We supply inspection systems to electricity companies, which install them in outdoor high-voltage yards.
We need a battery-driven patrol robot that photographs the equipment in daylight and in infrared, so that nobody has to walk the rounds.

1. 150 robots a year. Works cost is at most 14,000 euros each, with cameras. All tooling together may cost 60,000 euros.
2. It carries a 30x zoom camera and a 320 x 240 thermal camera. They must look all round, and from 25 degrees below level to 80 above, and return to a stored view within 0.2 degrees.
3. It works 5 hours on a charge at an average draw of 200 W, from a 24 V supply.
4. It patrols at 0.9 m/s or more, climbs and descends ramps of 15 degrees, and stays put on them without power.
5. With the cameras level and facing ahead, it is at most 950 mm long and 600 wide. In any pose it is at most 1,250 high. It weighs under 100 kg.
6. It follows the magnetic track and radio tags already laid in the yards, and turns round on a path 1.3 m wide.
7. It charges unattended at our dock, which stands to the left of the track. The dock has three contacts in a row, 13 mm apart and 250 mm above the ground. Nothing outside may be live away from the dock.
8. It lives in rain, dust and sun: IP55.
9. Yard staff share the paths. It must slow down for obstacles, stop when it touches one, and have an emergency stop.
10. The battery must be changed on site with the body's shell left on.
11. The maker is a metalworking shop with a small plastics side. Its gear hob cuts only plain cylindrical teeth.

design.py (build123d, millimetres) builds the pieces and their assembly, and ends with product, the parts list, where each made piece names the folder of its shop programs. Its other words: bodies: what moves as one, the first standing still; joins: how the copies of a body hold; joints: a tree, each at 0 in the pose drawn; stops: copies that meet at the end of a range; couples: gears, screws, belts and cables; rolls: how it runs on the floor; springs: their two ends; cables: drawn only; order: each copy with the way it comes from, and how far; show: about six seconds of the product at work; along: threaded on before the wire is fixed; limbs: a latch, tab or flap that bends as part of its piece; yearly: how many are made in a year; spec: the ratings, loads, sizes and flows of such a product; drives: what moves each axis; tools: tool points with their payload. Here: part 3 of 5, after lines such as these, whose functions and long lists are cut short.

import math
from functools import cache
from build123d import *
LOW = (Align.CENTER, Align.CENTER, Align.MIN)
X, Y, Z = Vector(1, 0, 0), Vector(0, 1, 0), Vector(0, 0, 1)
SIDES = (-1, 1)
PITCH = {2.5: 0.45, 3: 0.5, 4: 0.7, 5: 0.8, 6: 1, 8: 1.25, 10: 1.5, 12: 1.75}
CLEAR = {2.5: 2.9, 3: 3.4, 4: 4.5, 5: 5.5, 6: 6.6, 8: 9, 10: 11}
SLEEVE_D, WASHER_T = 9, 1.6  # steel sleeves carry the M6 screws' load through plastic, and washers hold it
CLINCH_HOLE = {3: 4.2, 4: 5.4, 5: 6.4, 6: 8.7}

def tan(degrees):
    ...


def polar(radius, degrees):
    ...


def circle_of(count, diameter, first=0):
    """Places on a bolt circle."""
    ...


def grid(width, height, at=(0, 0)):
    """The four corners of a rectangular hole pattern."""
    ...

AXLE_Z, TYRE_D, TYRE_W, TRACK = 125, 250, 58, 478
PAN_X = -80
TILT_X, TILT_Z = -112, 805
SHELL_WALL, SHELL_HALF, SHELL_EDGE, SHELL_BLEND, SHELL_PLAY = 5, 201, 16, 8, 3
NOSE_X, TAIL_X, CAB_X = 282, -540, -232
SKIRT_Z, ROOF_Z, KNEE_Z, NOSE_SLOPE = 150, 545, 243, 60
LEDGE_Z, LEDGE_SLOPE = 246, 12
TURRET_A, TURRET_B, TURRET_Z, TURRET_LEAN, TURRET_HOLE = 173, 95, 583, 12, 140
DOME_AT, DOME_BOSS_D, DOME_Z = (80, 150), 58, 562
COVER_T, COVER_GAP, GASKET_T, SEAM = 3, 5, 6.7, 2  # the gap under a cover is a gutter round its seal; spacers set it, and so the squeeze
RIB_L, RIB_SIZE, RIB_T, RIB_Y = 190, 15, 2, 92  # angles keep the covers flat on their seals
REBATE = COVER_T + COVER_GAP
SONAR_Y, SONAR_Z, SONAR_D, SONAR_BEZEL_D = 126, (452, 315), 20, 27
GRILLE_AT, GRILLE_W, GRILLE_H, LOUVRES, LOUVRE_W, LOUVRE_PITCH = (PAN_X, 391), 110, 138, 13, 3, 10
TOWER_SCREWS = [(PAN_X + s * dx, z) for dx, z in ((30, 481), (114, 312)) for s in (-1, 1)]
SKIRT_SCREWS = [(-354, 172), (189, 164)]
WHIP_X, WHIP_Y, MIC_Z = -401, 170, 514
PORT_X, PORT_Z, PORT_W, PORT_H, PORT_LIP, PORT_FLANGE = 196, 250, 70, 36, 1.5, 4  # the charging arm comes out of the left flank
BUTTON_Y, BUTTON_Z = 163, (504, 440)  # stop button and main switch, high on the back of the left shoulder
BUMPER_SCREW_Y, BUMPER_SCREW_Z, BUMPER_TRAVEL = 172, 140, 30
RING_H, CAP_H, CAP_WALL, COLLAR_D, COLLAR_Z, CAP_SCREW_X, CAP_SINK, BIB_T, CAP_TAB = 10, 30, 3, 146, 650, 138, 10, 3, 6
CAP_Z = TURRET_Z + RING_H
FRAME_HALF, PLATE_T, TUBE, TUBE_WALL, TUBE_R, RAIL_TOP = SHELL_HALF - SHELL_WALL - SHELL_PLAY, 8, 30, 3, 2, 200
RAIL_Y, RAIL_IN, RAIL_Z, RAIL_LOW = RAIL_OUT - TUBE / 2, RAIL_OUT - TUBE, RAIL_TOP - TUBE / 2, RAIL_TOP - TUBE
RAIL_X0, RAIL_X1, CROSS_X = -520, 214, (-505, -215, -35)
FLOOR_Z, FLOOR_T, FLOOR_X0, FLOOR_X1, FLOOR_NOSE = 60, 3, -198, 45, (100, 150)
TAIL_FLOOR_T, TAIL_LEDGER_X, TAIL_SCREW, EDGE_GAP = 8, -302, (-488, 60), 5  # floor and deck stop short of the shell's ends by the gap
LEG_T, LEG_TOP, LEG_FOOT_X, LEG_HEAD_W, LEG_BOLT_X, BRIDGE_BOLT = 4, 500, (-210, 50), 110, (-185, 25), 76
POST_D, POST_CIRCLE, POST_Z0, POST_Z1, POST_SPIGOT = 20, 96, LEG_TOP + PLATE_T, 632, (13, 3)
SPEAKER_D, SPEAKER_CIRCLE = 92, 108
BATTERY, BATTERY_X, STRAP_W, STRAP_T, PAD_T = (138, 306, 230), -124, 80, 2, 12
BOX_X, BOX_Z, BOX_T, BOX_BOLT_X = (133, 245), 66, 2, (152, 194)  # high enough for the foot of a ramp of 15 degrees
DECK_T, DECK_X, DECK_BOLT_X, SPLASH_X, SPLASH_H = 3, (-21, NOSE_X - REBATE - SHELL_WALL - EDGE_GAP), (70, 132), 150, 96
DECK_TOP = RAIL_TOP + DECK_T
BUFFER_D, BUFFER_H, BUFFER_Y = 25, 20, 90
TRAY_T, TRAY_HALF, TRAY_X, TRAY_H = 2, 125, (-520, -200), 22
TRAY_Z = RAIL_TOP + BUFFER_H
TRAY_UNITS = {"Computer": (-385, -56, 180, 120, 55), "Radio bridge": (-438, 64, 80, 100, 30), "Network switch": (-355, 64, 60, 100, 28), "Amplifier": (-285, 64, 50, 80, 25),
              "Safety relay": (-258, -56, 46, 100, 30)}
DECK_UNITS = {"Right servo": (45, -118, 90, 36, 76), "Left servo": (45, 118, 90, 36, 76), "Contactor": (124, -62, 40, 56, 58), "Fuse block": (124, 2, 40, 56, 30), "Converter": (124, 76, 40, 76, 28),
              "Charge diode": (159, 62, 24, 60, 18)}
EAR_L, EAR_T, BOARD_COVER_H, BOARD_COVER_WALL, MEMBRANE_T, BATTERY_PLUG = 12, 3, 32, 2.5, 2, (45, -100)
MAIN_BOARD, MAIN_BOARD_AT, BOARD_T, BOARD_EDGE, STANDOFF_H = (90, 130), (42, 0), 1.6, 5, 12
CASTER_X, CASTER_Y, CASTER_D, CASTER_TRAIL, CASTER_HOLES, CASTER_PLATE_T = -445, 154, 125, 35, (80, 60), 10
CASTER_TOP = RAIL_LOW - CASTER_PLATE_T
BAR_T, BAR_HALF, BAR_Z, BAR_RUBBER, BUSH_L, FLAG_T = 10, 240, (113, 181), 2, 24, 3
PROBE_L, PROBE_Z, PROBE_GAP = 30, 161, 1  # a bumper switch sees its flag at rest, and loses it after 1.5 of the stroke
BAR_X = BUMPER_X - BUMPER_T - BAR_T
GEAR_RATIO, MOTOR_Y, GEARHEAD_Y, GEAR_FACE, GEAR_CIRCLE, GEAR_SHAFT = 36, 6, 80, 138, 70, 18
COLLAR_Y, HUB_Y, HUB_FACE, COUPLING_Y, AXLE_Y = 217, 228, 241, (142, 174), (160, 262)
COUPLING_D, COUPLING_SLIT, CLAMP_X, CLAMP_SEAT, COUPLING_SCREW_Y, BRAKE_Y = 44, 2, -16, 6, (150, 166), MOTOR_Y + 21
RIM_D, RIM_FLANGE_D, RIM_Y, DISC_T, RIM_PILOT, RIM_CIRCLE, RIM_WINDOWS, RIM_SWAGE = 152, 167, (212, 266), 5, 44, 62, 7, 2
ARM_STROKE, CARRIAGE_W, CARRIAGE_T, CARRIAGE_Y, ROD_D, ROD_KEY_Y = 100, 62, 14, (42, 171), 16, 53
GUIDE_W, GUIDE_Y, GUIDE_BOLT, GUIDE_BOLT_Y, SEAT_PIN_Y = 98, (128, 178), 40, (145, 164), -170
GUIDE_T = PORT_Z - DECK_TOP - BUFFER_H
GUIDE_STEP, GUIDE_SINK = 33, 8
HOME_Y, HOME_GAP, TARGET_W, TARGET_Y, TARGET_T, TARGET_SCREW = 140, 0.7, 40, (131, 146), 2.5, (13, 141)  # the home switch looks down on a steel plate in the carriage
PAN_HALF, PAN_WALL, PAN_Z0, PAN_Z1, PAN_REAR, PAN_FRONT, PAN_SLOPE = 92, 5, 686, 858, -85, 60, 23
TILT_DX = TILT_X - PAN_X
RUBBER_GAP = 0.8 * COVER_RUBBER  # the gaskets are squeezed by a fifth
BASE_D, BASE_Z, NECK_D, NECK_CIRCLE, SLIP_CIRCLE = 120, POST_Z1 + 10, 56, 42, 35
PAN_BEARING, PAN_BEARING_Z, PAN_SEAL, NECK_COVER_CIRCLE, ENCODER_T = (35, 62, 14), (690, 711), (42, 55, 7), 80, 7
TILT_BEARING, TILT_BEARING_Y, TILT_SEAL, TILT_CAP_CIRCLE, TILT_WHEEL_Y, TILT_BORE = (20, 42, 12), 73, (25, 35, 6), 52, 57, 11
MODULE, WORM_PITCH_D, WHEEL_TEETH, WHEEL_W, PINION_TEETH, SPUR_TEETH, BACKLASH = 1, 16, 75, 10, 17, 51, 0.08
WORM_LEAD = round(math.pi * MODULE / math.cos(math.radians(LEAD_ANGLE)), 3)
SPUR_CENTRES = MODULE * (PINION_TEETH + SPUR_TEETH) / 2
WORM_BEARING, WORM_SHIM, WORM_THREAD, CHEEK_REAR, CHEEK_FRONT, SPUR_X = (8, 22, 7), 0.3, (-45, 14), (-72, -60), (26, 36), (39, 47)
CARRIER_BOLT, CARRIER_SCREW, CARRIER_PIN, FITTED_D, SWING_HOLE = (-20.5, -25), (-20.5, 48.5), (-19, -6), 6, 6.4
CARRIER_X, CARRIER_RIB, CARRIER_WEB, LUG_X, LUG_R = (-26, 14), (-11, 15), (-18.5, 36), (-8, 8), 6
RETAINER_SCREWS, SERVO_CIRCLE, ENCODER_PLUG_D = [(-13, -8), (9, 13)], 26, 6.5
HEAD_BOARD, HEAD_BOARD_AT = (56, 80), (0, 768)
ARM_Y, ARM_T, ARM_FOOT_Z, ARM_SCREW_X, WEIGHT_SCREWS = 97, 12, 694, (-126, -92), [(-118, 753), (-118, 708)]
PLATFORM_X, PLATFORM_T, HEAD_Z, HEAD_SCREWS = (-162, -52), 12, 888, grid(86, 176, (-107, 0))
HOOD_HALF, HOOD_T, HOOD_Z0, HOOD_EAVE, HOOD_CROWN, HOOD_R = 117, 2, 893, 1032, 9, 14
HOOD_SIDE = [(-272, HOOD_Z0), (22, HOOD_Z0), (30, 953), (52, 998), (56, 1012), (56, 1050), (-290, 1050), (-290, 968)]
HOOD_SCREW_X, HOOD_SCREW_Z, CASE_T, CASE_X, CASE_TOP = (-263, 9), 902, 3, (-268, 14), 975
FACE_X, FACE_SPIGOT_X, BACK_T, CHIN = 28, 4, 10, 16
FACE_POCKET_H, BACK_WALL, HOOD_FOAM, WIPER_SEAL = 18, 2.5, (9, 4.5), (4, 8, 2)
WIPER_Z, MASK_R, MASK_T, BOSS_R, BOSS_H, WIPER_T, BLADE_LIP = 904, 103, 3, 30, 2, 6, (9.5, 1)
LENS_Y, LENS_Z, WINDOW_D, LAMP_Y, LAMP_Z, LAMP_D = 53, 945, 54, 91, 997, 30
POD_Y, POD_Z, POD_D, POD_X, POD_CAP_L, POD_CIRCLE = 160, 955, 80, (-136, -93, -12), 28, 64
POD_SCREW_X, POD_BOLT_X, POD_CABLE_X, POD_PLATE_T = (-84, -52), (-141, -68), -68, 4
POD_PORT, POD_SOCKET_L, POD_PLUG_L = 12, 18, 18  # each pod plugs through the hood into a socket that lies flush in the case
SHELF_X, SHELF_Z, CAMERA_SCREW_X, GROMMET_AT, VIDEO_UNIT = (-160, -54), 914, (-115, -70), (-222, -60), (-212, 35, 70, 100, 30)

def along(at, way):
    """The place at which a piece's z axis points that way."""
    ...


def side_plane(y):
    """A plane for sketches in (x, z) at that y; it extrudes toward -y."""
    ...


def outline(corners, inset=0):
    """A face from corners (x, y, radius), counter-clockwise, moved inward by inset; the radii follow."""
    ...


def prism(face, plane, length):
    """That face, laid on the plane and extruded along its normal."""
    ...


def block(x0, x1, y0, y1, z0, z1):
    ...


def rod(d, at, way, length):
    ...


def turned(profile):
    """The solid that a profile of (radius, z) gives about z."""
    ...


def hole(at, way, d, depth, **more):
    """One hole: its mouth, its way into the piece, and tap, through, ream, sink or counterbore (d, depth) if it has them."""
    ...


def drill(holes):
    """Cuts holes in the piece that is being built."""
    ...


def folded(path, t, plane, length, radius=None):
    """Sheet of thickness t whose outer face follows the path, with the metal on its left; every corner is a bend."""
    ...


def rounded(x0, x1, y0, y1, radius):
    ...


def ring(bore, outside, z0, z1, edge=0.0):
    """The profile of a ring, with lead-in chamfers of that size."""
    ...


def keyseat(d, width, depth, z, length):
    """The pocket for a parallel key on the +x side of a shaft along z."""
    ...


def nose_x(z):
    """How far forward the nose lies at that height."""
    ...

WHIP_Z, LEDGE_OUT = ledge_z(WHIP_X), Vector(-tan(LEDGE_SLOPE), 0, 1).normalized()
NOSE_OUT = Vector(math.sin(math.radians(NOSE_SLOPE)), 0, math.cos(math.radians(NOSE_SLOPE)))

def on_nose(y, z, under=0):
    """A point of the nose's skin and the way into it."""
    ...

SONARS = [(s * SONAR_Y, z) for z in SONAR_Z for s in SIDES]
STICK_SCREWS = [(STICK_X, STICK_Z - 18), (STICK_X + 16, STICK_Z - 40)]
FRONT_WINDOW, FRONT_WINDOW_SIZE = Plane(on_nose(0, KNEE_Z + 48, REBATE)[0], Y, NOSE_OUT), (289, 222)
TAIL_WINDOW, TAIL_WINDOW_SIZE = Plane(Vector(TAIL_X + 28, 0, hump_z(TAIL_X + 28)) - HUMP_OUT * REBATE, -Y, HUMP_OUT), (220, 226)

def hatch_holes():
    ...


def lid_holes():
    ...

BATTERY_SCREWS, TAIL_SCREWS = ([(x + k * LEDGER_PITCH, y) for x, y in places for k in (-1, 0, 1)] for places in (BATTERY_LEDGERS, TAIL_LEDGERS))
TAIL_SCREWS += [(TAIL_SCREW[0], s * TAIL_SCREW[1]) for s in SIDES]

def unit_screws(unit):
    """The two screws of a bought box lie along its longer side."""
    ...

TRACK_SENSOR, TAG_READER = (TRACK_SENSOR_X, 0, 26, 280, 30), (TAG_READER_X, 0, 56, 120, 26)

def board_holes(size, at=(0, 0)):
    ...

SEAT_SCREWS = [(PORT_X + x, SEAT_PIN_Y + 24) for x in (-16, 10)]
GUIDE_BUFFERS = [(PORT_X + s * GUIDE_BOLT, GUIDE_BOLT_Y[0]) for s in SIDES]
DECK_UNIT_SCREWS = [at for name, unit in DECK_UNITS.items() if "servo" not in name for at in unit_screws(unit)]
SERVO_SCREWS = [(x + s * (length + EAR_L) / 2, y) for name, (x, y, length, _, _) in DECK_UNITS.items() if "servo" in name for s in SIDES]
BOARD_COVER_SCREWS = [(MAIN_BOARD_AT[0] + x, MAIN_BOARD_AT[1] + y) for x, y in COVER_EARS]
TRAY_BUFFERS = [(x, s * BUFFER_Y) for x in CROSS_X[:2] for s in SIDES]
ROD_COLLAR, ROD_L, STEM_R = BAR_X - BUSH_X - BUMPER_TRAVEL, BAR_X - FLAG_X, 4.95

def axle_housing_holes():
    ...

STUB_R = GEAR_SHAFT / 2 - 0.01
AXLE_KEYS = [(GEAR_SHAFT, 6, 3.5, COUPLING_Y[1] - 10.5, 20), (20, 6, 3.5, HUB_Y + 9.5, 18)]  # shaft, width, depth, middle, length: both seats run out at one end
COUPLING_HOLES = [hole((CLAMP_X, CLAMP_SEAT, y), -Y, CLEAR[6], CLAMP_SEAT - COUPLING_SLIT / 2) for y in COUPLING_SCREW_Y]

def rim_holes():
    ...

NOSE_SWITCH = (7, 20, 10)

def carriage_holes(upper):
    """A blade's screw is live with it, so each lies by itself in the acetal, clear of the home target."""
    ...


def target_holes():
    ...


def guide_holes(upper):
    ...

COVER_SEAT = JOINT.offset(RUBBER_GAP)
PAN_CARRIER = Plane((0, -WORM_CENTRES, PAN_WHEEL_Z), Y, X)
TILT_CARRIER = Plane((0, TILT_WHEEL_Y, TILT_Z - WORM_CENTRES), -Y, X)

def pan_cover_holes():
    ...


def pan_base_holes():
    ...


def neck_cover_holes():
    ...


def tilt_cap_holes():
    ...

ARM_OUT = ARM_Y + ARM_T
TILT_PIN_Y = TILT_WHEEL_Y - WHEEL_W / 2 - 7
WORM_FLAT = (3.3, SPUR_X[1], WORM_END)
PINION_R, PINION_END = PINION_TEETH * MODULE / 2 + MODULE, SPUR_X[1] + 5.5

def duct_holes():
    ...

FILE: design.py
# ---------------------------------------------------------------- camera head
CROWN_R = (HOOD_HALF ** 2 + HOOD_CROWN ** 2) / (2 * HOOD_CROWN)
CROWN_ANGLE = 6.5  # the rolled top ends at this angle, a short flat before each corner bend


def hood_section(inset, bottom):
    """The hood's outline in (y, z), moved inward by inset and closed at bottom."""
    centre = Vector(0, HOOD_EAVE + HOOD_CROWN - CROWN_R)
    out, on = Vector(polar(1, 90 - CROWN_ANGLE)), Vector(polar(1, -CROWN_ANGLE))
    corner = centre + out * (CROWN_R - HOOD_R)
    corner += on * ((HOOD_HALF - HOOD_R - corner.X) / on.X)
    r = HOOD_R - inset
    right = [Vector(HOOD_HALF - inset, bottom), corner + X * r, corner + Vector(polar(r, 45)), corner + out * r, centre + out * (CROWN_R - inset)]
    edges = [Edge.make_three_point_arc(right[4], centre + Y * (CROWN_R - inset), (-right[4].X, right[4].Y)), Edge.make_line(right[0], (-right[0].X, bottom))]
    for s in SIDES:
        p = [Vector(s * v.X, v.Y) for v in right]
        edges += [Edge.make_line(p[0], p[1]), Edge.make_three_point_arc(*p[1:4]), Edge.make_line(p[3], p[4])]
    return Face(Wire(edges))


def make_hood():
    with BuildPart() as hood:
        add(prism(hood_section(0, HOOD_Z0) - hood_section(HOOD_T, HOOD_Z0 - 1), Plane.YZ.offset(-300), 400))
        add(prism(outline(HOOD_SIDE), side_plane(130), 260), mode=Mode.INTERSECT)
        for s in SIDES:
            drill([hole((x, s * HOOD_HALF, HOOD_SCREW_Z), -Y * s, CLEAR[4], 3) for x in HOOD_SCREW_X])
            drill([hole((x, s * HOOD_HALF, HOOD_SCREW_Z), -Y * s, CLEAR[5], 3) for x in POD_BOLT_X] + [hole((POD_CABLE_X, s * HOOD_HALF, POD_Z), -Y * s, POD_PORT, 3)])
    return hood.part


CASE_HALF = HOOD_HALF - HOOD_T
CASE_FLOOR = HEAD_Z + CASE_T
END_SCREWS = [(x, s * 70) for x in HOOD_SCREW_X for s in SIDES]


def case_holes():
    """Drilled after bending, as they lie near the bends."""
    places = [(x, CLEAR[4]) for x in HOOD_SCREW_X] + [(x, CLINCH_HOLE[5]) for x in POD_BOLT_X]
    sockets = [hole((POD_CABLE_X, s * CASE_HALF, POD_Z), -Y * s, POD_PORT, CASE_T, tap=True, through=True, pitch=1) for s in SIDES]
    return [hole((x, s * CASE_HALF, HOOD_SCREW_Z), -Y * s, d, CASE_T, through=True) for x, d in places for s in SIDES] + sockets


def make_camera_case():
    y = CASE_HALF
    with BuildPart() as case:
        add(folded([(-y, CASE_TOP), (-y, HEAD_Z), (y, HEAD_Z), (y, CASE_TOP)], CASE_T, Plane.YZ.offset(CASE_X[0]), CASE_X[1] - CASE_X[0]))
        floor = [(at, CLEAR[5]) for at in HEAD_SCREWS] + [(at, CLEAR[4]) for at in END_SCREWS + unit_screws(VIDEO_UNIT)] + [(GROMMET_AT, 12)]
        drill([hole((*at, HEAD_Z), Z, d, CASE_T + 1) for at, d in floor])
        drill(case_holes())
    return case.part


def plug_section():
    """What fits inside the case; above the case's sides, foam fills the same gap to the hood."""
    face = hood_section(HOOD_T + CASE_T, CASE_FLOOR)
    return face.fillet_2d(CASE_T + 0.5, face.vertices().sort_by(Axis.Y)[:2])


def make_hood_seal():
    """Squeezed from 4.5 to 3."""
    inside = HOOD_T + CASE_T
    return prism(hood_section(inside - HOOD_FOAM[1], CASE_TOP) - hood_section(inside, CASE_TOP - 1), Plane.YZ, HOOD_FOAM[0])


def end_holes(x):
    """Tapped from the sides for the hood and from below for the case."""
    sides = [hole((x, s * (CASE_HALF - CASE_T), HOOD_SCREW_Z), -Y * s, 4, 9, tap=True) for s in SIDES]
    return sides + [hole((a, y, CASE_FLOOR), Z, 4, 8, tap=True) for a, y in END_SCREWS if a == x]


def make_back_plate():
    with BuildPart() as plate:
        add(prism(plug_section(), Plane.YZ.offset(CASE_X[0]), BACK_T))
        add(prism(rounded(-105, 105, CASE_FLOOR + 17, 1021, 10), Plane.YZ.offset(CASE_X[0] + BACK_WALL), BACK_T), mode=Mode.SUBTRACT)
        drill(end_holes(HOOD_SCREW_X[0]))
    return plate.part


def mask_face(grow=0):
    """The half-round black window round the wiper's boss."""
    with BuildSketch() as mask:
        with Locations((0, WIPER_Z)):
            Circle(MASK_R + grow)
            Circle(BOSS_R - grow, mode=Mode.SUBTRACT)
        add(rounded(-120, 120, WIPER_Z - grow, 1100, 0), mode=Mode.INTERSECT)
        fillet([v for v in mask.vertices() if abs(v.Y - WIPER_Z) < 1], 3.2 + grow)
    return mask.face()


def face_holes():
    holes = [hole((FACE_X, s * LENS_Y, LENS_Z), -X, 48, FACE_X - FACE_SPIGOT_X, through=True) for s in SIDES]
    holes += [hole((FACE_X, s * LAMP_Y, LAMP_Z), -X, LAMP_D, FACE_X - FACE_SPIGOT_X, through=True) for s in SIDES]
    boss = FACE_X + BOSS_H
    holes += [hole((boss, 0, WIPER_Z), -X, 7.1, boss - FACE_SPIGOT_X, through=True, counterbore=(WIPER_SEAL[1], WIPER_SEAL[2] + BOSS_H))]
    return holes + [hole((boss, s * 8.5, WIPER_Z), -X, CLEAR[3], boss - FACE_SPIGOT_X, through=True, counterbore=(6, 4 + BOSS_H)) for s in SIDES]


def boss_face():
    """The raised housing of the wiper's shaft."""
    r = BOSS_R - 1
    return outline([(-r, HEAD_Z + 1, 4), (r, HEAD_Z + 1, 4), (r, WIPER_Z + r, r - 0.5), (-r, WIPER_Z + r, r - 0.5)])


POCKET_HALF = [(105, WIPER_Z + 15, 9), (105, LAMP_Z - 20, 9), (LAMP_Y - 20, LAMP_Z - 20, 9), (LAMP_Y - 20, 1026, 9)]
FACE_POCKET = outline(POCKET_HALF + [(-y, z, r) for y, z, r in POCKET_HALF[::-1]])


def make_face_plate():
    y = CASE_HALF - 0.2
    with BuildPart() as face:
        add(prism(hood_section(HOOD_T + 0.2, HEAD_Z), Plane.YZ.offset(CASE_X[1]), FACE_X - CASE_X[1]))
        with BuildSketch(Plane.YZ.offset(CASE_X[1])):  # the chin
            with BuildLine():
                ThreePointArc((-y + 8, HEAD_Z), (0, HEAD_Z - CHIN), (y - 8, HEAD_Z))
                Line((y - 8, HEAD_Z), (-y + 8, HEAD_Z))
            make_face()
        extrude(amount=8, dir=X)
        add(prism(plug_section(), Plane.YZ.offset(FACE_SPIGOT_X), CASE_X[1] - FACE_SPIGOT_X))
        add(prism(boss_face(), Plane.YZ.offset(FACE_X), BOSS_H))
        add(prism(mask_face(0.2), Plane.YZ.offset(FACE_X - MASK_T), MASK_T), mode=Mode.SUBTRACT)
        add(prism(FACE_POCKET, Plane.YZ.offset(FACE_SPIGOT_X), FACE_POCKET_H), mode=Mode.SUBTRACT)
        drill(face_holes() + end_holes(HOOD_SCREW_X[1]))
    return face.part


def make_mask():
    with BuildPart() as mask:
        with BuildSketch():
            add(mask_face())
            with Locations([(s * LENS_Y, LENS_Z) for s in SIDES]):
                Circle(WINDOW_D / 2 + 0.2, mode=Mode.SUBTRACT)
        extrude(amount=MASK_T)
    return mask.part


CAMERA_SCREWS = [(x, s * LENS_Y) for s in SIDES for x in CAMERA_SCREW_X]


def make_camera_shelf():
    low, t = CASE_FLOOR + 2, 2
    with BuildPart() as shelf:
        add(folded([(100, low), (76, low), (76, SHELF_Z), (-76, SHELF_Z), (-76, low), (-100, low)], t, Plane.YZ.offset(SHELF_X[0]), SHELF_X[1] - SHELF_X[0]))
        drill([hole((*at, low), -Z, CLEAR[5], t + 1) for at in HEAD_SCREWS] + [hole((*at, SHELF_Z), -Z, CLEAR[4], t + 1) for at in CAMERA_SCREWS])
    return shelf.part


WIPER_HOLES = [hole((0, 0, WIPER_T), -Z, 4, WIPER_T, through=True, ream=True), hole((0, 8, WIPER_T / 2), -Y, 3, 6.5, tap=True, through=True)]


def make_wiper_arm():
    with BuildPart() as arm:
        with BuildSketch():
            Circle(8)
            add(rounded(-MASK_R, 0, -3.5, 3.5, 3))
            fillet([v for v in vertices() if -8 < v.X < -6], 3.2)
        extrude(amount=WIPER_T)
        add(block(-120, -14, -10, 10, 0, 1), mode=Mode.SUBTRACT)
        drill(WIPER_HOLES)
    return arm.part


def make_wiper_blade():
    """A lip on the arm's side; the window bends it over by 0.5."""
    with BuildPart() as blade:
        Box(MASK_R - BOSS_R - 8, *BLADE_LIP, align=LOW)
    return blade.part


# The pods lie along z, which is the robot's x; their flat is on -x.
POD_RIM = POD_X[2] - 6
POD = [(0, POD_X[0]), (24, POD_X[0]), (30, POD_X[0] + 5), (33, POD_X[1]), (POD_D / 2 - 3, POD_X[1]), (POD_D / 2, POD_X[1] + 3), (POD_D / 2, POD_X[2] - POD_CAP_L), (35.95, POD_X[2] - POD_CAP_L),
       (35.95, POD_RIM - 0.5), (35.5, POD_RIM), (27.2, POD_RIM), (27.2, POD_RIM - 3), (25, POD_RIM - 3), (25, POD_RIM - 36), (24, POD_RIM - 36), (24, POD_X[0] + 18), (12.5, POD_X[0] + 18),
       (12.5, POD_X[0] + 16), (0, POD_X[0] + 16)]
POD_FLAT = POD_Y - HOOD_HALF - POD_PLATE_T


def pod_holes():
    holes = [hole((*at, POD_RIM), -Z, 3, 8, tap=True) for at in circle_of(3, POD_CIRCLE)]
    return holes + [hole((-POD_FLAT, 0, z), X, 4, 8, tap=True) for z in POD_SCREW_X] + [hole((-POD_FLAT, 0, POD_CABLE_X), X, POD_PORT, 19)]


def make_pod():
    with BuildPart() as pod:
        add(turned(POD))
        add(block(-50, -POD_FLAT, -20, 20, POD_X[1], POD_X[2]), mode=Mode.SUBTRACT)
        drill(pod_holes())
    return pod.part


def pod_cap_holes():
    holes = [hole((*at, POD_X[2]), -Z, CLEAR[3], 6, through=True, counterbore=(6, 3)) for at in circle_of(3, POD_CIRCLE)]
    return holes + [hole((POD_D / 2 + 7, 0, POD_X[2] - 18), -X, 4, 12, tap=True, through=True)]


def make_pod_cap():
    with BuildPart() as cap:
        with BuildSketch(Plane.XY.offset(POD_X[2] - POD_CAP_L)):
            Circle(POD_D / 2)
            add(outline([(30, -19), (POD_D / 2 + 7, -5, 2), (POD_D / 2 + 7, 5, 2), (30, 19)]))  # the pointed lug
            fillet([v for v in vertices() if 30 < v.X < 39.9], 8)
            Circle(23, mode=Mode.SUBTRACT)
        extrude(amount=POD_CAP_L)
        add(rod(72, (0, 0, POD_RIM), -Z, POD_CAP_L), mode=Mode.SUBTRACT)
        drill(pod_cap_holes())
    return cap.part


def pod_plate_holes(side):
    return [hole((x, POD_Z, POD_PLATE_T * (side > 0)), -Z * side, CLEAR[4], POD_PLATE_T, through=True, sink=9.1) for x in POD_SCREW_X]

def pod_plate(side):
    (x0, x1), z = POD_BOLT_X, HOOD_SCREW_Z
    with BuildPart() as plate:
        with BuildSketch():
            add(outline([(x0 - 11, z - 11, 5), (x1 + 11, z - 11, 5), (POD_SCREW_X[1] + 10, POD_Z - 12, 5), (POD_SCREW_X[1] + 10, POD_Z + 12, 5), (POD_SCREW_X[0] - 10, POD_Z + 12, 5), (x0 - 11, z + 10, 5)]))
            with Locations([(x, z) for x in POD_BOLT_X]):
                Circle(CLEAR[5] / 2, mode=Mode.SUBTRACT)
            with Locations((POD_CABLE_X, POD_Z)):
                Circle(POD_PORT / 2, mode=Mode.SUBTRACT)
        extrude(amount=POD_PLATE_T)
        drill(pod_plate_holes(side))
    return plate.part


def make_right_pod_plate():
    return pod_plate(-1)


def make_left_pod_plate():
    return pod_plate(1)


# ---------------------------------------------------------------- sonar bezels, along z, which is the robot's x
def make_sonar_bezel():
    """A level tube through the sloping hatch, with a flange that is glued behind it."""
    skin = Plane((0, -SONAR_BEZEL_D / 2, -1), X, (0, NOSE_OUT.Z, NOSE_OUT.X)).offset(-COVER_T)
    with BuildPart() as bezel:
        add(turned([(SONAR_D / 2 + 0.15, -34), (SONAR_BEZEL_D / 2, -34), (SONAR_BEZEL_D / 2, -1.5), (SONAR_BEZEL_D / 2 - 1.5, 0), (SONAR_D / 2 + 0.15, 0)]))
        split(bisect_by=skin.offset(-2), keep=Keep.TOP)
        with BuildSketch(skin):
            with Locations((0, SONAR_BEZEL_D / 2 / NOSE_OUT.X + COVER_T / tan(NOSE_SLOPE))):
                Ellipse(SONAR_BEZEL_D / 2 + 2.5, SONAR_BEZEL_D / 2 + 6)
        extrude(amount=-2)
        add(rod(SONAR_D + 0.3, (0, 0, 1), -Z, 50), mode=Mode.SUBTRACT)
    return bezel.part


# ---------------------------------------------------------------- standard parts
# Head diameter, head height and key size by thread.
HEADS = {"ISO4762": {3: (5.5, 3, 2.5), 4: (7, 4, 3), 5: (8.5, 5, 4), 6: (10, 6, 5), 8: (13, 8, 6)},
         "ISO7380": {3: (5.7, 1.65, 2), 4: (7.6, 2.2, 2.5), 5: (9.5, 2.75, 3), 6: (10.5, 3.3, 4)},
         "ISO10642": {3: (6.72, 1.86, 2), 4: (8.96, 2.48, 2.5), 5: (11.2, 3.1, 3)},
         "ISO4017": {8: (13, 5.3, 0)}, "ISO4026": {3: (0, 0, 1.5), 4: (0, 0, 2), 5: (0, 0, 2.5)}}
CLINCH_BODY = {4: (7.9, 2), 5: (8.7, 2), 6: (11, 4)}
WASHERS = {5: (5.3, 10, 0, 1), 6: (6.4, 12, 0, WASHER_T)}


def hexagon(flats, z0, z1):
    return prism(outline(circle_of(6, flats / math.cos(math.pi / 6))), Plane.XY.offset(z0), z1 - z0)


@cache
def standard(name):
    """A screw, nut, washer, insert or standoff of that name."""
    kind, size = name.split()
    d, length = (*[float(v) for v in size.lstrip("M").split("x")], 0)[:2]
    if kind in HEADS:
        head, high, key = HEADS[kind][d]
        shank = [(0, -length), (d * 0.38, -length), (d / 2, d * 0.12 - length)]
        top = {"ISO4762": [(d / 2, 0), (head / 2, 0), (head / 2, high - 0.3), (head / 2 - 0.3, high), (0, high)], "ISO10642": [(d / 2, -high), (head / 2, 0), (0, 0)],
               "ISO7380": [(d / 2, 0), (head / 2, 0), (head / 2, high * 0.2), (head * 0.41, high * 0.62), (head * 0.26, high), (0, high)]}.get(kind, [(d / 2, 0), (0, 0)])
        screw = turned(shank + top)
        return screw + hexagon(head, 0, high) if kind == "ISO4017" else screw - hexagon(key, top[-1][1] - 0.4 * d, top[-1][1])
    if kind == "CLINCH":
        body, high = CLINCH_BODY[d]
        return turned([(d / 2, -0.9), (CLINCH_HOLE[d] / 2, -0.9), (CLINCH_HOLE[d] / 2, 0), (body / 2, 0), (body / 2, high), (d / 2, high)])
    if kind == "ISO4035":
        return hexagon(18, 0, 6) - rod(d, (0, 0, 0), Z, 6)
    if kind == "ISO7040":
        return hexagon(18, 0, 10.8) + turned([(0, 10.8), (8.45, 10.8), (7.2, 14.4), (0, 14.4)]) - rod(d, (0, 0, 0), Z, 15)
    if kind == "ISO2338":
        return rod(d, (0, 0, 0), Z, length)
    if kind == "ISO7089":
        return turned(ring(*WASHERS[d]))
    return turned({"INSERT": ring(d, d + 1, -length, 0), "STANDOFF": ring(d, 4.2, 0, length), "DIN6340": ring(13, 35, 0, 5), "ISO7093": ring(6.4, 18, 0, WASHER_T),
                   "SLEEVE": ring(d + 0.4, SLEEVE_D - 0.1, -length, 0)}[kind])


def bearing_ring(size, inner):
    bore, outside, width = size
    split_d = bore + 0.32 * (outside - bore)
    return turned(ring(bore, split_d, 0, width) if inner else ring(split_d + 0.4, outside, 0, width, 0.3))


def angular_ring(size, inner):
    """The balls are drawn as a ridge on the inner ring"""
    bore, outside, width = size
    r = bore / 2 + 0.16 * (outside - bore) + 0.05 * (not inner)
    race = [(r, 0), (r, width / 2 - 1), (r + 1, width / 2), (r, width / 2 + 1), (r, width)]
    back = [(bore / 2, width), (bore / 2, 0)] if inner else ring(bore, outside, 0, width, 0.3)[4:0:-1]
    return turned(race + back)


def lip_seal(size):
    """As sold: 0.2 over its seat, with the lip 0.6 under its shaft."""
    r, big, width = size[0] / 2, size[1] / 2 + 0.1, size[2]
    return turned([(r, 1), (r + 1.5, 0), (big, 0), (big, width), (big - 1.6, width), (big - 1.6, 2), (r + 2, 2), (r + 1, width - 2), (r - 0.3, width - 2)])


def circlip(bore, outside, thickness, gap):
    return turned(ring(bore, outside, 0, thickness)) - block(0, outside, -gap / 2, gap / 2, -1, 3)


def square_ended_key(seat, z0, z1):
    """Form AB, for a seat that runs out."""
    return keyseat(*seat) & block(0, 20, -10, 10, z0, z1)


def tapped(places, d, z, depth, pitch=None):
    """The threads of a bought part's holes, which run from z by depth."""
    return [{"male": False, "d": d, "pitch": pitch or PITCH[d], "from": [x, y, z], "to": [x, y, z + depth]} for x, y in places]


def stud(d, pitch, z0, z1):
    return [{"male": True, "d": d, "pitch": pitch, "from": [0, 0, z0], "to": [0, 0, z1]}]


def bored(shape, threads):
    """That shape with the holes that its threads need."""
    return shape - [rod(t["d"], t["from"], Vector(t["to"]) - Vector(t["from"]), abs(t["to"][2] - t["from"][2])) for t in threads]


# ---------------------------------------------------------------- bought units
def unit_threads(unit):
    return tapped(unit_screws((0, 0, *unit[2:])), 4, 0, 8)


def bought_box(unit, fins=0):
    """A cased unit with a row of sockets on top, or cooling fins if it has them."""
    _, _, length, width, height = unit
    with BuildPart() as box:
        add(prism(rounded(-length / 2, length / 2, -width / 2, width / 2, 3), Plane.XY, height - 6))
        with Locations((0, 0, height - 6)):
            if fins:
                with GridLocations(length / fins, 0, fins, 1):
                    Box(length / fins / 2, width - 8, 6, align=LOW)
            else:
                with GridLocations(length / 3.4, 0, 3, 1) if length > width else GridLocations(0, width / 3.4, 1, 3):
                    Box(*((length / 4.5, 12) if length > width else (12, width / 4.5)), 6, align=LOW)
    return bored(box.part, unit_threads(unit))


def make_servo_driver():
    _, _, length, width, _ = unit = DECK_UNITS["Left servo"]
    with BuildPart() as driver:
        add([bought_box(unit), prism(rounded(-length / 2 - EAR_L, length / 2 + EAR_L, -width / 2, width / 2, 3), Plane.XY, EAR_T)])
        Box(length - 6, width - 6, 9, align=LOW)
        drill([hole((s * (length + EAR_L) / 2, 0, 0), Z, CLEAR[4], EAR_T) for s in SIDES])
    return driver.part


def make_battery():
    with BuildPart() as pack:
        Box(*BATTERY, align=LOW)
        fillet(pack.edges(), 5)
        with Locations((*BATTERY_PLUG, BATTERY[2])):
            Box(22, 42, 12, align=LOW)
            Box(16, 36, 12, align=LOW, mode=Mode.SUBTRACT)
        with Locations((40, 60, BATTERY[2])):
            Box(16, 24, 10, align=LOW)
    return pack.part


def make_speaker():
    with BuildPart() as speaker:
        add(turned([(0, 3), (40, 0), (59, 0), (59, 4), (47, 4), (28, 24), (28, 40), (0, 40)]))
        drill([hole((*at, 0), Z, CLEAR[4], 6) for at in circle_of(4, SPEAKER_CIRCLE, 45)])
    return speaker.part


BUFFER_THREADS = tapped([(0, 0)], 6, BUFFER_H, -9) + stud(6, 1, 0, -12)


def make_buffer():
    return turned([(0, -12), (3, -12), (3, 0), (BUFFER_D / 2, 0), (BUFFER_D / 2, BUFFER_H), (3, BUFFER_H), (3, BUFFER_H - 9), (0, BUFFER_H - 9)])


def make_tyre():
    """Its bore is 7 under the rim's seat, which is knurled."""
    y0, y1, r = TRACK / 2 - TYRE_W / 2, TRACK / 2 + TYRE_W / 2, TYRE_D / 2
    section = outline([(RIM_D / 2 - 3.5, y0 + 5), (RIM_D / 2 + 12, y0, 12), (r - 3, y0, 18), (r, TRACK / 2 - 8), (r, TRACK / 2 + 8), (r - 3, y1, 18), (RIM_FLANGE_D / 2 + 9, y1, 12),
                       (RIM_FLANGE_D / 2 + 0.5, RIM_Y[1] - 4), (RIM_D / 2 - 3.5, RIM_Y[1] - 4)])
    with BuildPart() as tyre:
        add(Solid.revolve(Plane.XZ * section, 360, Axis.Z))
        add([turned(ring(TYRE_D - 7, TYRE_D + 2, TRACK / 2 + k - 1.5, TRACK / 2 + k + 1.5)) for k in (-12, 0, 12)], mode=Mode.SUBTRACT)
    return tyre.part


GEARHEAD_THREADS = tapped(circle_of(4, GEAR_CIRCLE), 5, GEAR_FACE, -12)


def make_gearhead():
    y0, y1 = GEARHEAD_Y, GEAR_FACE
    return bored(turned([(14, y0), (39.5, y0), (39.5, y0 + 8), (31, y0 + 8), (31, y1 - 13), (39.5, y1 - 13), (39.5, y1), (24.98, y1), (24.98, y1 + 3), (10.55, y1 + 3), (10.55, y1 - 18), (25, y1 - 18),
                         (25, y0 + 10), (14, y0 + 10)]), GEARHEAD_THREADS)


def make_gearhead_output():
    y0, y1, end = GEARHEAD_Y, GEAR_FACE, AXLE_Y[0] - 1
    shaft = turned([(0, y0 + 24), (7, y0 + 24), (7, y0 + 12), (24, y0 + 12), (24, y1 - 18.1), (10.5, y1 - 18.1), (10.5, COUPLING_Y[0]), (STUB_R, COUPLING_Y[0]), (STUB_R, end), (0, end)])
    return shaft + keyseat(*AXLE_KEYS[0][:3], end - 8.5, 16)


def make_wheel_rotor():
    y0, y1 = MOTOR_Y + 32, GEARHEAD_Y
    return turned([(0, MOTOR_Y + 3), (5, MOTOR_Y + 3), (5, y0 + 6), (22, y0 + 6), (22, y1 - 6), (5, y1 - 6), (5, y1 + 13), (6, y1 + 13), (6, y1 + 23), (0, y1 + 23)])


def make_wheel_motor():
    y0, y1 = MOTOR_Y + 32, GEARHEAD_Y
    return turned([(5.05, y0), (39.5, y0), (39.5, y1), (5.05, y1), (5.05, y1 - 5.9), (23, y1 - 5.9), (23, y0 + 5.9), (5.05, y0 + 5.9)])


def make_wheel_brake():
    """Either end of its release cam takes a hex key."""
    ends = [along((0, s * 40.5, BRAKE_Y), Y * s) for s in SIDES]
    return turned(ring(11, 74, BRAKE_Y - 11, BRAKE_Y + 11)) + [end * (rod(9, (0, 0, 0), -Z, 6) - hexagon(5, -3, 0)) for end in ends]


def make_caster_plate_unit():
    with BuildPart() as plate:
        add(prism(rounded(-50, 50, -40, 40, 8), Plane.XY.offset(CASTER_TOP - 5), 5))
        add(turned([(0, CASTER_TOP - 26), (12, CASTER_TOP - 26), (12, CASTER_TOP - 23.1), (8, CASTER_TOP - 23.1), (8, CASTER_TOP - 13), (30, CASTER_TOP - 13), (30, CASTER_TOP - 4), (0, CASTER_TOP - 4)]))
        drill([hole((*at, CASTER_TOP), -Z, CLEAR[8], 6) for at in grid(*CASTER_HOLES)])
    return plate.part


def make_caster_fork():
    hub, top = (-CASTER_TRAIL, CASTER_D / 2), CASTER_TOP - 13
    cheek = outline([(hub[0] - 61, hub[1] - 51, 49), (hub[0] + 44, hub[1] - 51, 49), (31, top - 4, 3), (-68, top - 4, 20)])
    with BuildPart() as fork:
        for y in (23, -17):
            add(prism(cheek, side_plane(y), 6))
        add(rod(10, (hub[0], -20, hub[1]), Y, 40))
        add(block(-48, 28, -23, 23, top - 10, top - 4))
        add(rod(60, (0, 0, top - 8), Z, 8))
        add([rod(16.1, (0, 0, top - 11), Z, 12), rod(6, (hub[0], -25, hub[1]), Y, 50)], mode=Mode.SUBTRACT)
    return fork.part


def make_caster_wheel():
    return Solid.revolve(Plane.XZ * outline([(5.05, -16.9), (12, -16.9), (12, -15), (CASTER_D / 2, -15, 9), (CASTER_D / 2, 15, 9), (12, 15), (12, 16.9), (5.05, 16.9)]), 360, Axis.Z)


def make_push_rod_case():
    """Along y, about the rod; the gearbox and its motor stand out to the rear."""
    y = SEAT_PIN_Y
    with BuildPart() as case:
        add(prism(rounded(-50, 20, -20, 20, 16), side_plane(y + 43), 30))
        add([rod(28, (0, y + 43, 0), Y, 163), rod(30, (-33, y + 43, 0), Y, 76), block(-6, 6, y - 9, y + 14, -9, 9)])
        add([rod(20.1, (0, y + 60, 0), Y, ARM_STROKE + 10), rod(ROD_D + 0.1, (0, y + 60, 0), Y, 160), rod(6.1, (-10, y, 0), X, 20)], mode=Mode.SUBTRACT)
    return case.part


def make_push_rod():
    y = SEAT_PIN_Y + 60
    return rod(20, (0, y, 0), Y, 10) + rod(ROD_D, (0, y, 0), Y, ROD_KEY_Y + 8 - y) - block(-10, 10, ROD_KEY_Y - 3.05, ROD_KEY_Y + 3.05, -2.05, 2.05)


def make_nose_switch():
    w, length, h = NOSE_SWITCH
    y = CARRIAGE_Y[1] - 4
    return prism(rounded(0.1 - w / 2, w / 2 - 0.1, y - length + 0.1, y - 0.1, 2.2), Plane.XY.offset(-h / 2), h) + rod(3.6, (0, y - 1, 0), Y, 11)


def grommet(bore, hole_d, sheet):
    r = hole_d / 2
    return turned([(bore / 2, -2), (r + 2, -2), (r + 2, 0), (r, 0), (r, sheet), (r + 0.8, sheet), (r + 0.2, sheet + 2), (bore / 2, sheet + 2)])


SERVO_THREADS = tapped(circle_of(4, SERVO_CIRCLE, 45), 3, CHEEK_FRONT[0], -5)


def make_head_motor():
    z = CHEEK_FRONT[0]
    return bored(turned([(0, z - 65), (15, z - 65), (15, z - 57), (17.8, z - 57), (17.8, z), (6.98, z), (6.98, z + 2), (3.03, z + 2), (3.03, z - 6), (9, z - 6), (9, z - 54), (0, z - 54)]), SERVO_THREADS)


def make_head_rotor():
    z = CHEEK_FRONT[0]
    return turned([(0, z - 53.9), (8.5, z - 53.9), (8.5, z - 6.1), (2.99, z - 6.1), (2.99, PINION_END), (0, PINION_END)]) - block(2.5, 4, -3, 3, SPUR_X[1], PINION_END)


def port_thread(radius, z):
    return [{"male": False, "d": 5, "pitch": 0.5, "from": [radius, 0, z], "to": [radius - 5, 0, z]}]


PAN_PORT, TILT_PORT = port_thread(PAN_BEARING[1] / 2, -ENCODER_T / 2), port_thread(TILT_BEARING[1] / 2, TILT_BEARING_Y - ENCODER_T / 2)


def ring_encoder(bore, port):
    """The fixed half, with its socket in the rim."""
    radius, _, z = port[0]["from"]
    return turned(ring(bore, 2 * radius, z - ENCODER_T / 2, z + ENCODER_T / 2)) - rod(5, (radius, 0, z), -X, 5)


SPACER_H = CHEEK_FRONT[0] - LUG_X[1]
SPACER_THREADS = tapped([(0, 0)], 5, SPACER_H, -12) + stud(5, 0.8, 0, -10)


def make_carrier_spacer():
    return bored(hexagon(8, 0, SPACER_H) + rod(5, (0, 0, 0), -Z, 10), SPACER_THREADS[:1])


def make_carrier_bolt():
    r = FITTED_D / 2 - 0.015
    return turned([(0, -39.5), (2.5, -39.5), (2.5, -30), (r, -30), (r, 0), (5, 0), (5, 4.5), (0, 4.5)]) - hexagon(3, 2, 4.5)


def make_slip_ring():
    with BuildPart() as unit:
        add(turned([(0, POST_Z1 - 8), (6, POST_Z1 - 8), (6, POST_Z1 - 2.5), (22, POST_Z1 - 2.5), (22, POST_Z1), (11, POST_Z1), (11, POST_Z1 + 28), (4, POST_Z1 + 28), (4, POST_Z1 + 36), (0, POST_Z1 + 36)]))
        drill([hole((*at, POST_Z1), -Z, CLEAR[3], 3) for at in circle_of(3, SLIP_CIRCLE)])
    return unit.part


def make_turret_boot():
    """It grips the pan base and presses on the plinth: rain that passes the collar runs off outside the shell."""
    r, flare = BASE_D / 2 - 0.5, TURRET_Z + 23
    return turned([(r, flare), (73, TURRET_Z - 0.4), (82, TURRET_Z - 0.4), (82, TURRET_Z + 2), (74, TURRET_Z + 2), (r + 2, flare + 0.5), (r + 2, BASE_Z - 2), (r, BASE_Z - 2)])


def lock_nut(bore, outside, width):
    r, big = bore / 2, outside / 2
    return turned([(r, 0), (big - 3, 0), (big, 1.2), (big, width - 1.2), (big - 3, width), (r, width)]) - [Rot(0, 0, a) * block(outside / 2 - 2, outside, -2.5, 2.5, 0, width) for a in range(0, 360, 90)]


WIPER_THREADS = tapped([(s * 8.5, 0) for s in SIDES], 3, 0, -6)
CAMERA_THREADS = tapped([(x, 0) for x in CAMERA_SCREW_X], 4, 0, 8)


def make_wiper_motor():
    return bored(turned([(0, -50), (12.2, -50), (12.2, 0), (3.5, 0), (3.5, 2.5), (2.03, 2.5), (2.03, -8), (4, -8), (4, -12), (0, -12)]), WIPER_THREADS)


def make_wiper_shaft():
    return turned([(0, -11.9), (3.9, -11.9), (3.9, -8.1), (2, -8.1), (2, 33), (0, 33)]) - block(-3, 3, 1.5, 3, 24, 33)


def camera(front, lens):
    return bored(block(-130, front, -25, 25, 0, 60) + rod(lens, (front, 0, LENS_Z - SHELF_Z), X, 16 - front), CAMERA_THREADS)


def make_pod_socket():
    return rod(POD_PORT, (0, 0, 0), -Z, POD_SOCKET_L) + hexagon(17, -CASE_T - 4, -CASE_T) - rod(8, (0, 0, 0), -Z, 10)


def make_whip_antenna():
    """Its base tilts, so that it stands upright on the ledge."""
    base = turned([(0, -14), (6, -14), (6, 0), (14, 0), (14, 2), (11, 2), (11, 11), (0, 11)]) + hexagon(24, 2, 9)
    mast = turned([(0, -2), (8.5, -2), (8.5, 25), (9.5, 27), (9.5, 65), (4, 81), (1.2, 83), (1.2, 103), (3.5, 105), (3.5, 121), (1.2, 123), (1.2, 179), (3.5, 181), (3.5, 197), (1.2, 199), (1.2, 245),
                   (2, 246), (2, 251), (0, 252)])
    return base + Pos(0, 0, 9) * Rot(0, LEDGE_SLOPE, 0) * mast


def make_status_dome():
    with BuildPart() as dome:
        with BuildSketch(Plane.XZ):
            add(outline([(0, 9), (25, 9), (25, 39, 24), (0, 39)]))
        revolve(axis=Axis.Z)
    return dome.part


def panel_part(head):
    """A part for a 22 mm panel hole: its head's profile above the panel, its thread and contact block below."""
    return turned([(0, -34), (10, -34), (10, -16), (11, -16), (11, 0), *head])


# ---------------------------------------------------------------- places
def copies(shape, places):
    return [place * shape for place in places]


def within(frames, places):
    return [frame * place for frame in frames for place in places]


def up(*heights):
    return [Pos(0, 0, z) for z in heights]


def heads(frames, points, z, way=Z):
    """Places for screws whose heads bear at that z of each frame, and look that way."""
    return within(frames, [along((*at, z), way) for at in points])


def across(points, y, out=1):
    """Places on both flanks, at (x, z), that look outward, or inward with out = -1."""
    return [along((x, s * y, z), Y * s * out) for s in SIDES for x, z in points]


def over(frames, holes):
    """Places for the screws that go through those holes."""
    return within(frames, [along(h["at"] + h["way"] * h.get("counterbore", (0, 0))[1], -h["way"]) for h in holes])


HERE = [Location()]
AXLES = [Plane((0, 0, AXLE_Z), X, Y * s).location for s in SIDES]
CASTERS = [Pos(CASTER_X, s * CASTER_Y, 0) for s in SIDES]
CASTER_HUBS = within(CASTERS, [along((-CASTER_TRAIL, 0, CASTER_D / 2), Y)])
BUMPER_RODS = [along((BAR_X, s * BUMPER_SCREW_Y, BUMPER_SCREW_Z), -X) for s in SIDES]
SPEAKERS = [Plane((PAN_X, s * (FRAME_HALF - LEG_T), GRILLE_AT[1]), X, -Y * s).location for s in SIDES]
PANEL_PARTS = [along((*DOME_AT, DOME_Z), Z), *[along((CAB_X, BUTTON_Y, z), -X) for z in BUTTON_Z]]
WHIPS = [Pos(WHIP_X, s * WHIP_Y, WHIP_Z) * Rot(0, -LEDGE_SLOPE, 0) for s in SIDES]
SONAR_PLACES = [Plane((nose_x(z - SONAR_BEZEL_D / 2) + 1, y, z), Y, X).location for y, z in SONARS]
CHARGER, CHARGER_TOP = Pos(PORT_X, 0, PORT_Z), Pos(PORT_X, 0, PORT_Z) * Rot(0, 180, 0)
SEAT, HOME_SWITCH = Pos(PORT_X, 0, DECK_TOP), CHARGER * Pos(0, HOME_Y, CARRIAGE_T + HOME_GAP)
TARGET = CHARGER * Pos(0, 0, CARRIAGE_T - TARGET_T)
PAN = Pos(PAN_X, 0, 0)
SPINDLE_PLACE = PAN * Rot(0, 0, 90)
TILT_SHAFT_PLACE = Plane((TILT_X, 0, TILT_Z), Z, Y).location
TILT_ENDS = [Plane((TILT_X, 0, TILT_Z), X, Y * s).location for s in SIDES]
CARRIERS = [PAN * plane.location for plane in (PAN_CARRIER, TILT_CARRIER)]
WORM_TURNS = (180, (90 - 360 * TILT_DX / WORM_LEAD) % 360)  # a tooth of each worm stands in a gap of its wheel
WORMS = [place * Rot(0, 0, turn) for place, turn in zip(CARRIERS, WORM_TURNS)]
SERVOS = within(CARRIERS, [Pos(0, SPUR_CENTRES, 0)])
PINIONS = [place * Rot(0, 0, 270 - 180 / PINION_TEETH + (90 - turn) * SPUR_TEETH / PINION_TEETH) for place, turn in zip(SERVOS, WORM_TURNS)]
BOARD_PLACE = PAN * Plane((PAN_REAR + PAN_WALL + 10, *HEAD_BOARD_AT), Y, X).location
ARMS = [side_plane(s * ARM_OUT).location for s in SIDES]
FACE = Plane.YZ.offset(FACE_X).location
WIPER = FACE * Pos(0, WIPER_Z, BOSS_H + 1)
PODS = [Plane((0, s * POD_Y, POD_Z), Y * s, X).location for s in SIDES]
POD_PORTS = across([(POD_CABLE_X, POD_Z)], CASE_HALF)
POD_PLATES = [side_plane(-HOOD_HALF).location, side_plane(HOOD_HALF + POD_PLATE_T).location]
RIVET_NUTS = ([along((x, s * RAIL_Y, RAIL_TOP), Z) for s in SIDES for x in LEG_BOLT_X + DECK_BOLT_X] + across([(x, RAIL_Z) for x in BOX_BOLT_X], RAIL_IN, -1)
              + heads(HERE, TRAY_BUFFERS + [(x, 0) for x in CROSS_X[1:]], RAIL_TOP))
BUFFERS = heads(HERE, TRAY_BUFFERS, RAIL_TOP) + heads(HERE, GUIDE_BUFFERS, DECK_TOP)
COVER_FIXINGS = over(HERE, hatch_holes() + lid_holes())
RIBS = [*[FRONT_WINDOW.location * Pos(s * RIB_Y, FRONT_WINDOW_SIZE[1] / 2 + 8, COVER_GAP) * Rot(0, 0, 90 * s) * Rot(180, 0, 0) for s in SIDES],
        TAIL_WINDOW.location * Pos(0, TAIL_WINDOW_SIZE[1] - 8, COVER_GAP) * Rot(180, 0, 0)]
BUMPER_FIXINGS, GUIDE_FIXINGS = within(BUMPER_RODS, [along((0, 0, -BAR_T - BAR_RUBBER), -Z)]), over([CHARGER_TOP], guide_holes(True)[:2])
CAP_FIXINGS = [(PAN_X + s * CAP_SCREW_X, 0) for s in SIDES]
BRIDGE_BOLTS, POSTS = grid(BRIDGE_BOLT, 2 * RAIL_Y, (PAN_X, 0)), circle_of(4, POST_CIRCLE, 45)
MAIN_BOARD_HOLES = board_holes(MAIN_BOARD, MAIN_BOARD_AT)

# Every standard fastener: its name, what it is, and where its copies sit.
# Screws and shaft nuts go in with thread locker, and those through the wall of the head or the pan unit with sealant under the head; neither is drawn
FASTENERS = {
    "Caster bolt": ("ISO4762 M8x14", heads(CASTERS, grid(*CASTER_HOLES), CASTER_TOP - 5, -Z)),
    "Gearhead screw": ("ISO4762 M5x55", over(AXLES, axle_housing_holes()[:4])),
    "Flange screw": ("ISO4762 M6x16", over(AXLES, axle_housing_holes()[4:8])),
    "Coupling screw": ("ISO4762 M6x16", over(AXLES, COUPLING_HOLES)),
    "Hub washer": ("DIN6340 M12", within(AXLES, up(HUB_FACE))),
    "Hub nut": ("ISO7040 M12", within(AXLES, up(HUB_FACE + 5))),
    "Wheel bolt": ("ISO7380 M6x16", over(AXLES, rim_holes())),
    "Switch nut": ("ISO4035 M12x1", [along((RAIL_X1 + PLATE_T, s * BUMPER_SCREW_Y, PROBE_Z), X) for s in SIDES]),
    "Bumper washer": ("ISO7089 M6", BUMPER_FIXINGS),
    "Bumper screw": ("ISO4762 M6x25", within(BUMPER_FIXINGS, up(WASHER_T))),
    "Flag screw": ("ISO4762 M5x12", within(BUMPER_RODS, up(ROD_L + FLAG_T))),
    "Sensor screw": ("ISO7380 M4x8", heads(HERE, unit_screws(TRACK_SENSOR) + unit_screws(TAG_READER), BOX_Z, -Z)),
    "Box screw": ("ISO4762 M6x12", across([(x, RAIL_Z) for x in BOX_BOLT_X], RAIL_IN - BOX_T, -1)),
    "Battery screw": ("ISO7380 M6x10", heads(HERE, BATTERY_SCREWS, FLOOR_Z, -Z)),
    "Tail floor screw": ("ISO7380 M6x16", heads(HERE, TAIL_SCREWS, CASTER_TOP - TAIL_FLOOR_T, -Z)),
    "Strap screw": ("ISO4762 M6x12", heads(HERE, [(x, 0) for x in CROSS_X[1:]], RAIL_TOP + STRAP_T)),
    "Tray unit screw": ("ISO7380 M4x8", heads(HERE, [at for unit in TRAY_UNITS.values() for at in unit_screws(unit)], TRAY_Z, -Z)),
    "Tray screw": ("ISO7380 M6x10", heads(HERE, TRAY_BUFFERS, TRAY_Z + TRAY_T)),
    "Deck unit screw": ("ISO7380 M4x10", heads(HERE, DECK_UNIT_SCREWS, RAIL_TOP, -Z)),
    "Ear nut": ("CLINCH M4", heads(HERE, SERVO_SCREWS + BOARD_COVER_SCREWS, RAIL_TOP, -Z)),
    "Servo screw": ("ISO4762 M4x10", heads(HERE, SERVO_SCREWS, DECK_TOP + EAR_T)),
    "Board cover screw": ("ISO4762 M4x12", heads(HERE, BOARD_COVER_SCREWS, DECK_TOP + RUBBER_GAP + 2 * BOARD_COVER_WALL)),
    "Deck screw": ("ISO4762 M6x16", heads(HERE, [(x, s * RAIL_Y) for x in DECK_BOLT_X for s in SIDES], DECK_TOP)),
    "Deck nut": ("CLINCH M6", heads(HERE, GUIDE_BUFFERS, RAIL_TOP, -Z)),
    "Standoff": (f"STANDOFF M3x{STANDOFF_H}", heads(HERE, MAIN_BOARD_HOLES, RAIL_TOP)),
    "Main board screw": ("ISO7380 M3x6", heads(HERE, MAIN_BOARD_HOLES, RAIL_TOP + STANDOFF_H + BOARD_T)),
    "Seat screw": ("ISO4762 M5x10", heads(HERE, SEAT_SCREWS, RAIL_TOP, -Z)),
    "Seat bolt": ("ISO4762 M6x45", [along((PORT_X - 24, SEAT_PIN_Y, PORT_Z), -X)]),
    "Carriage screw": ("ISO4762 M3x20", over([CHARGER_TOP], carriage_holes(True)[:3])),
    "Blade screw": ("ISO4762 M3x20", over([CHARGER_TOP], carriage_holes(True)[3:6])),
    "Target screw": ("ISO10642 M3x8", over([TARGET], target_holes())),
    "Guide bolt": ("ISO4762 M6x55", within(GUIDE_FIXINGS, up(WASHER_T))),
    "Guide washer": ("ISO7089 M6", GUIDE_FIXINGS),
    "Guide sleeve": (f"SLEEVE M6x{2 * GUIDE_T - GUIDE_SINK}", GUIDE_FIXINGS),
    "Guide screw": ("ISO4762 M5x30", over([CHARGER_TOP], guide_holes(True)[2:4])),
    "Home switch nut": ("ISO4035 M12x1", [CHARGER * Pos(0, HOME_Y, GUIDE_T)]),
    "Leg nut": ("CLINCH M6", across(TOWER_SCREWS, FRAME_HALF - LEG_T, -1) + heads(HERE, BRIDGE_BOLTS, LEG_TOP - LEG_T, -Z)),
    "Speaker screw": ("ISO7380 M4x8", heads(SPEAKERS, circle_of(4, SPEAKER_CIRCLE, 45), 4)),
    "Leg screw": ("ISO4762 M6x16", heads(HERE, [(x, s * RAIL_Y) for x in LEG_BOLT_X for s in SIDES], RAIL_TOP + LEG_T)),
    "Bridge screw": ("ISO4762 M6x20", heads(HERE, BRIDGE_BOLTS, POST_Z0)),
    "Post screw": ("ISO4762 M8x25", heads([PAN], POSTS, LEG_TOP, -Z)),
    "Base bolt": ("ISO4017 M8x25", heads([PAN], POSTS, BASE_Z)),

    "Shell screw": ("ISO7380 M6x20", across(TOWER_SCREWS, SHELL_HALF + WASHER_T)),
    "Shell washer": ("ISO7093 M6", across(TOWER_SCREWS + SKIRT_SCREWS, SHELL_HALF)),
    "Shell sleeve": (f"SLEEVE M6x{SHELL_WALL + SHELL_PLAY}", across(TOWER_SCREWS + SKIRT_SCREWS, SHELL_HALF)),
    "Bumper sleeve": (f"SLEEVE M6x{BAR_T + BAR_RUBBER}", BUMPER_FIXINGS),
    "Skirt screw": ("ISO7380 M6x16", across(SKIRT_SCREWS, SHELL_HALF + WASHER_T)),
    "Cover insert": ("INSERT M5x6", within(COVER_FIXINGS, up(-REBATE)) + heads(HERE, CAP_FIXINGS, TURRET_Z)),
    "Cover screw": ("ISO7380 M5x16", within(COVER_FIXINGS, up(1))),
    "Cap screw": ("ISO4762 M5x40", heads(HERE, CAP_FIXINGS, CAP_Z + CAP_H - CAP_SINK)),
    "Bracket insert": ("INSERT M4x6", [along((x, -SHELL_HALF, z), Y) for x, z in STICK_SCREWS]),
    "Bracket screw": ("ISO7380 M4x10", [along((x, SHELL_WALL - SHELL_HALF, z), Y) for x, z in STICK_SCREWS]),
    "Antenna nut": ("ISO4035 M12x1", heads(WHIPS, [(0, 0)], -SHELL_WALL, -Z)),
    "Microphone nut": ("ISO4035 M12x1", [along(*on_nose(0, MIC_Z, SHELL_WALL)) * Rot(0, 0, 30)]),
    "Spindle screw": ("ISO10642 M5x16", over([SPINDLE_PLACE], pan_base_holes()[4:7])),
    "Slip ring screw": ("ISO4762 M3x10", heads([SPINDLE_PLACE], circle_of(3, SLIP_CIRCLE), POST_Z1 - 2.5, -Z)),
    "Neck screw": ("ISO10642 M4x10", over([PAN], neck_cover_holes())),
    "Carrier pin": (f"ISO2338 {FITTED_D}x20", heads(CARRIERS, [CARRIER_PIN], PAN_REAR + 20.5, -Z)),
    "Carrier washer": ("ISO7089 M5", heads(CARRIERS, [CARRIER_SCREW], CHEEK_FRONT[1])),
    "Carrier screw": ("ISO4762 M5x20", heads(CARRIERS, [CARRIER_SCREW], CHEEK_FRONT[1] + 1)),
    "Retainer screw": ("ISO10642 M3x8", heads(CARRIERS, RETAINER_SCREWS, CHEEK_FRONT[1] + 2.5)),
    "Motor screw": ("ISO4762 M3x10", heads(SERVOS, circle_of(4, SERVO_CIRCLE, 45), CHEEK_FRONT[1] - 3.5)),
    "Gear set screw": ("ISO4026 M4x5", within(WORMS, [along((WORM_FLAT[0] + 5, 0, SPUR_X[1] + 4), X)])),
    "Pinion set screw": ("ISO4026 M3x4", within(PINIONS, [along((6.5, 0, PINION_END - 2.5), X)])),
    "Spacer screw": ("ISO7380 M3x8", heads([BOARD_PLACE], board_holes(HEAD_BOARD), -9.5 - PAN_WALL, -Z)),
    "Head board screw": ("ISO7380 M3x6", heads([BOARD_PLACE], board_holes(HEAD_BOARD), BOARD_T)),
    "Tilt pin": ("ISO2338 5x32", [along((TILT_X - 16, TILT_PIN_Y, TILT_Z), X)]),
    "Tilt cap screw": ("ISO10642 M3x8", over(TILT_ENDS, tilt_cap_holes())),
    "Pan cover screw": ("ISO4762 M4x16", over([PAN * COVER_SEAT.location], pan_cover_holes())),
    "Arm set screw": ("ISO4026 M5x16", [along((TILT_X + 26, s * (ARM_Y + ARM_T / 2), TILT_Z), X) for s in SIDES]),
    "Weight screw": ("ISO10642 M4x12", across(WEIGHT_SCREWS, ARM_OUT)),
    "Arm screw": ("ISO4762 M5x16", across([(x, HEAD_Z - PLATFORM_T / 2) for x in ARM_SCREW_X], ARM_OUT - 5.5)),
    "Duct screw": ("ISO4762 M5x16", over(ARMS[:1], duct_holes())),
    "Case screw": ("ISO4762 M5x16", heads(HERE, HEAD_SCREWS, CASE_FLOOR + 2)),
    "Case nut": ("CLINCH M5", across([(x, HOOD_SCREW_Z) for x in POD_BOLT_X], CASE_HALF - CASE_T, -1)),
    "Camera screw": ("ISO7380 M4x8", heads(HERE, CAMERA_SCREWS, SHELF_Z - 2, -Z)),
    "Video screw": ("ISO7380 M4x10", heads(HERE, unit_screws(VIDEO_UNIT), HEAD_Z, -Z)),
    "End screw": ("ISO7380 M4x10", heads(HERE, END_SCREWS, HEAD_Z, -Z)),
    "Wiper screw": ("ISO4762 M3x25", over(HERE, face_holes()[-2:])),
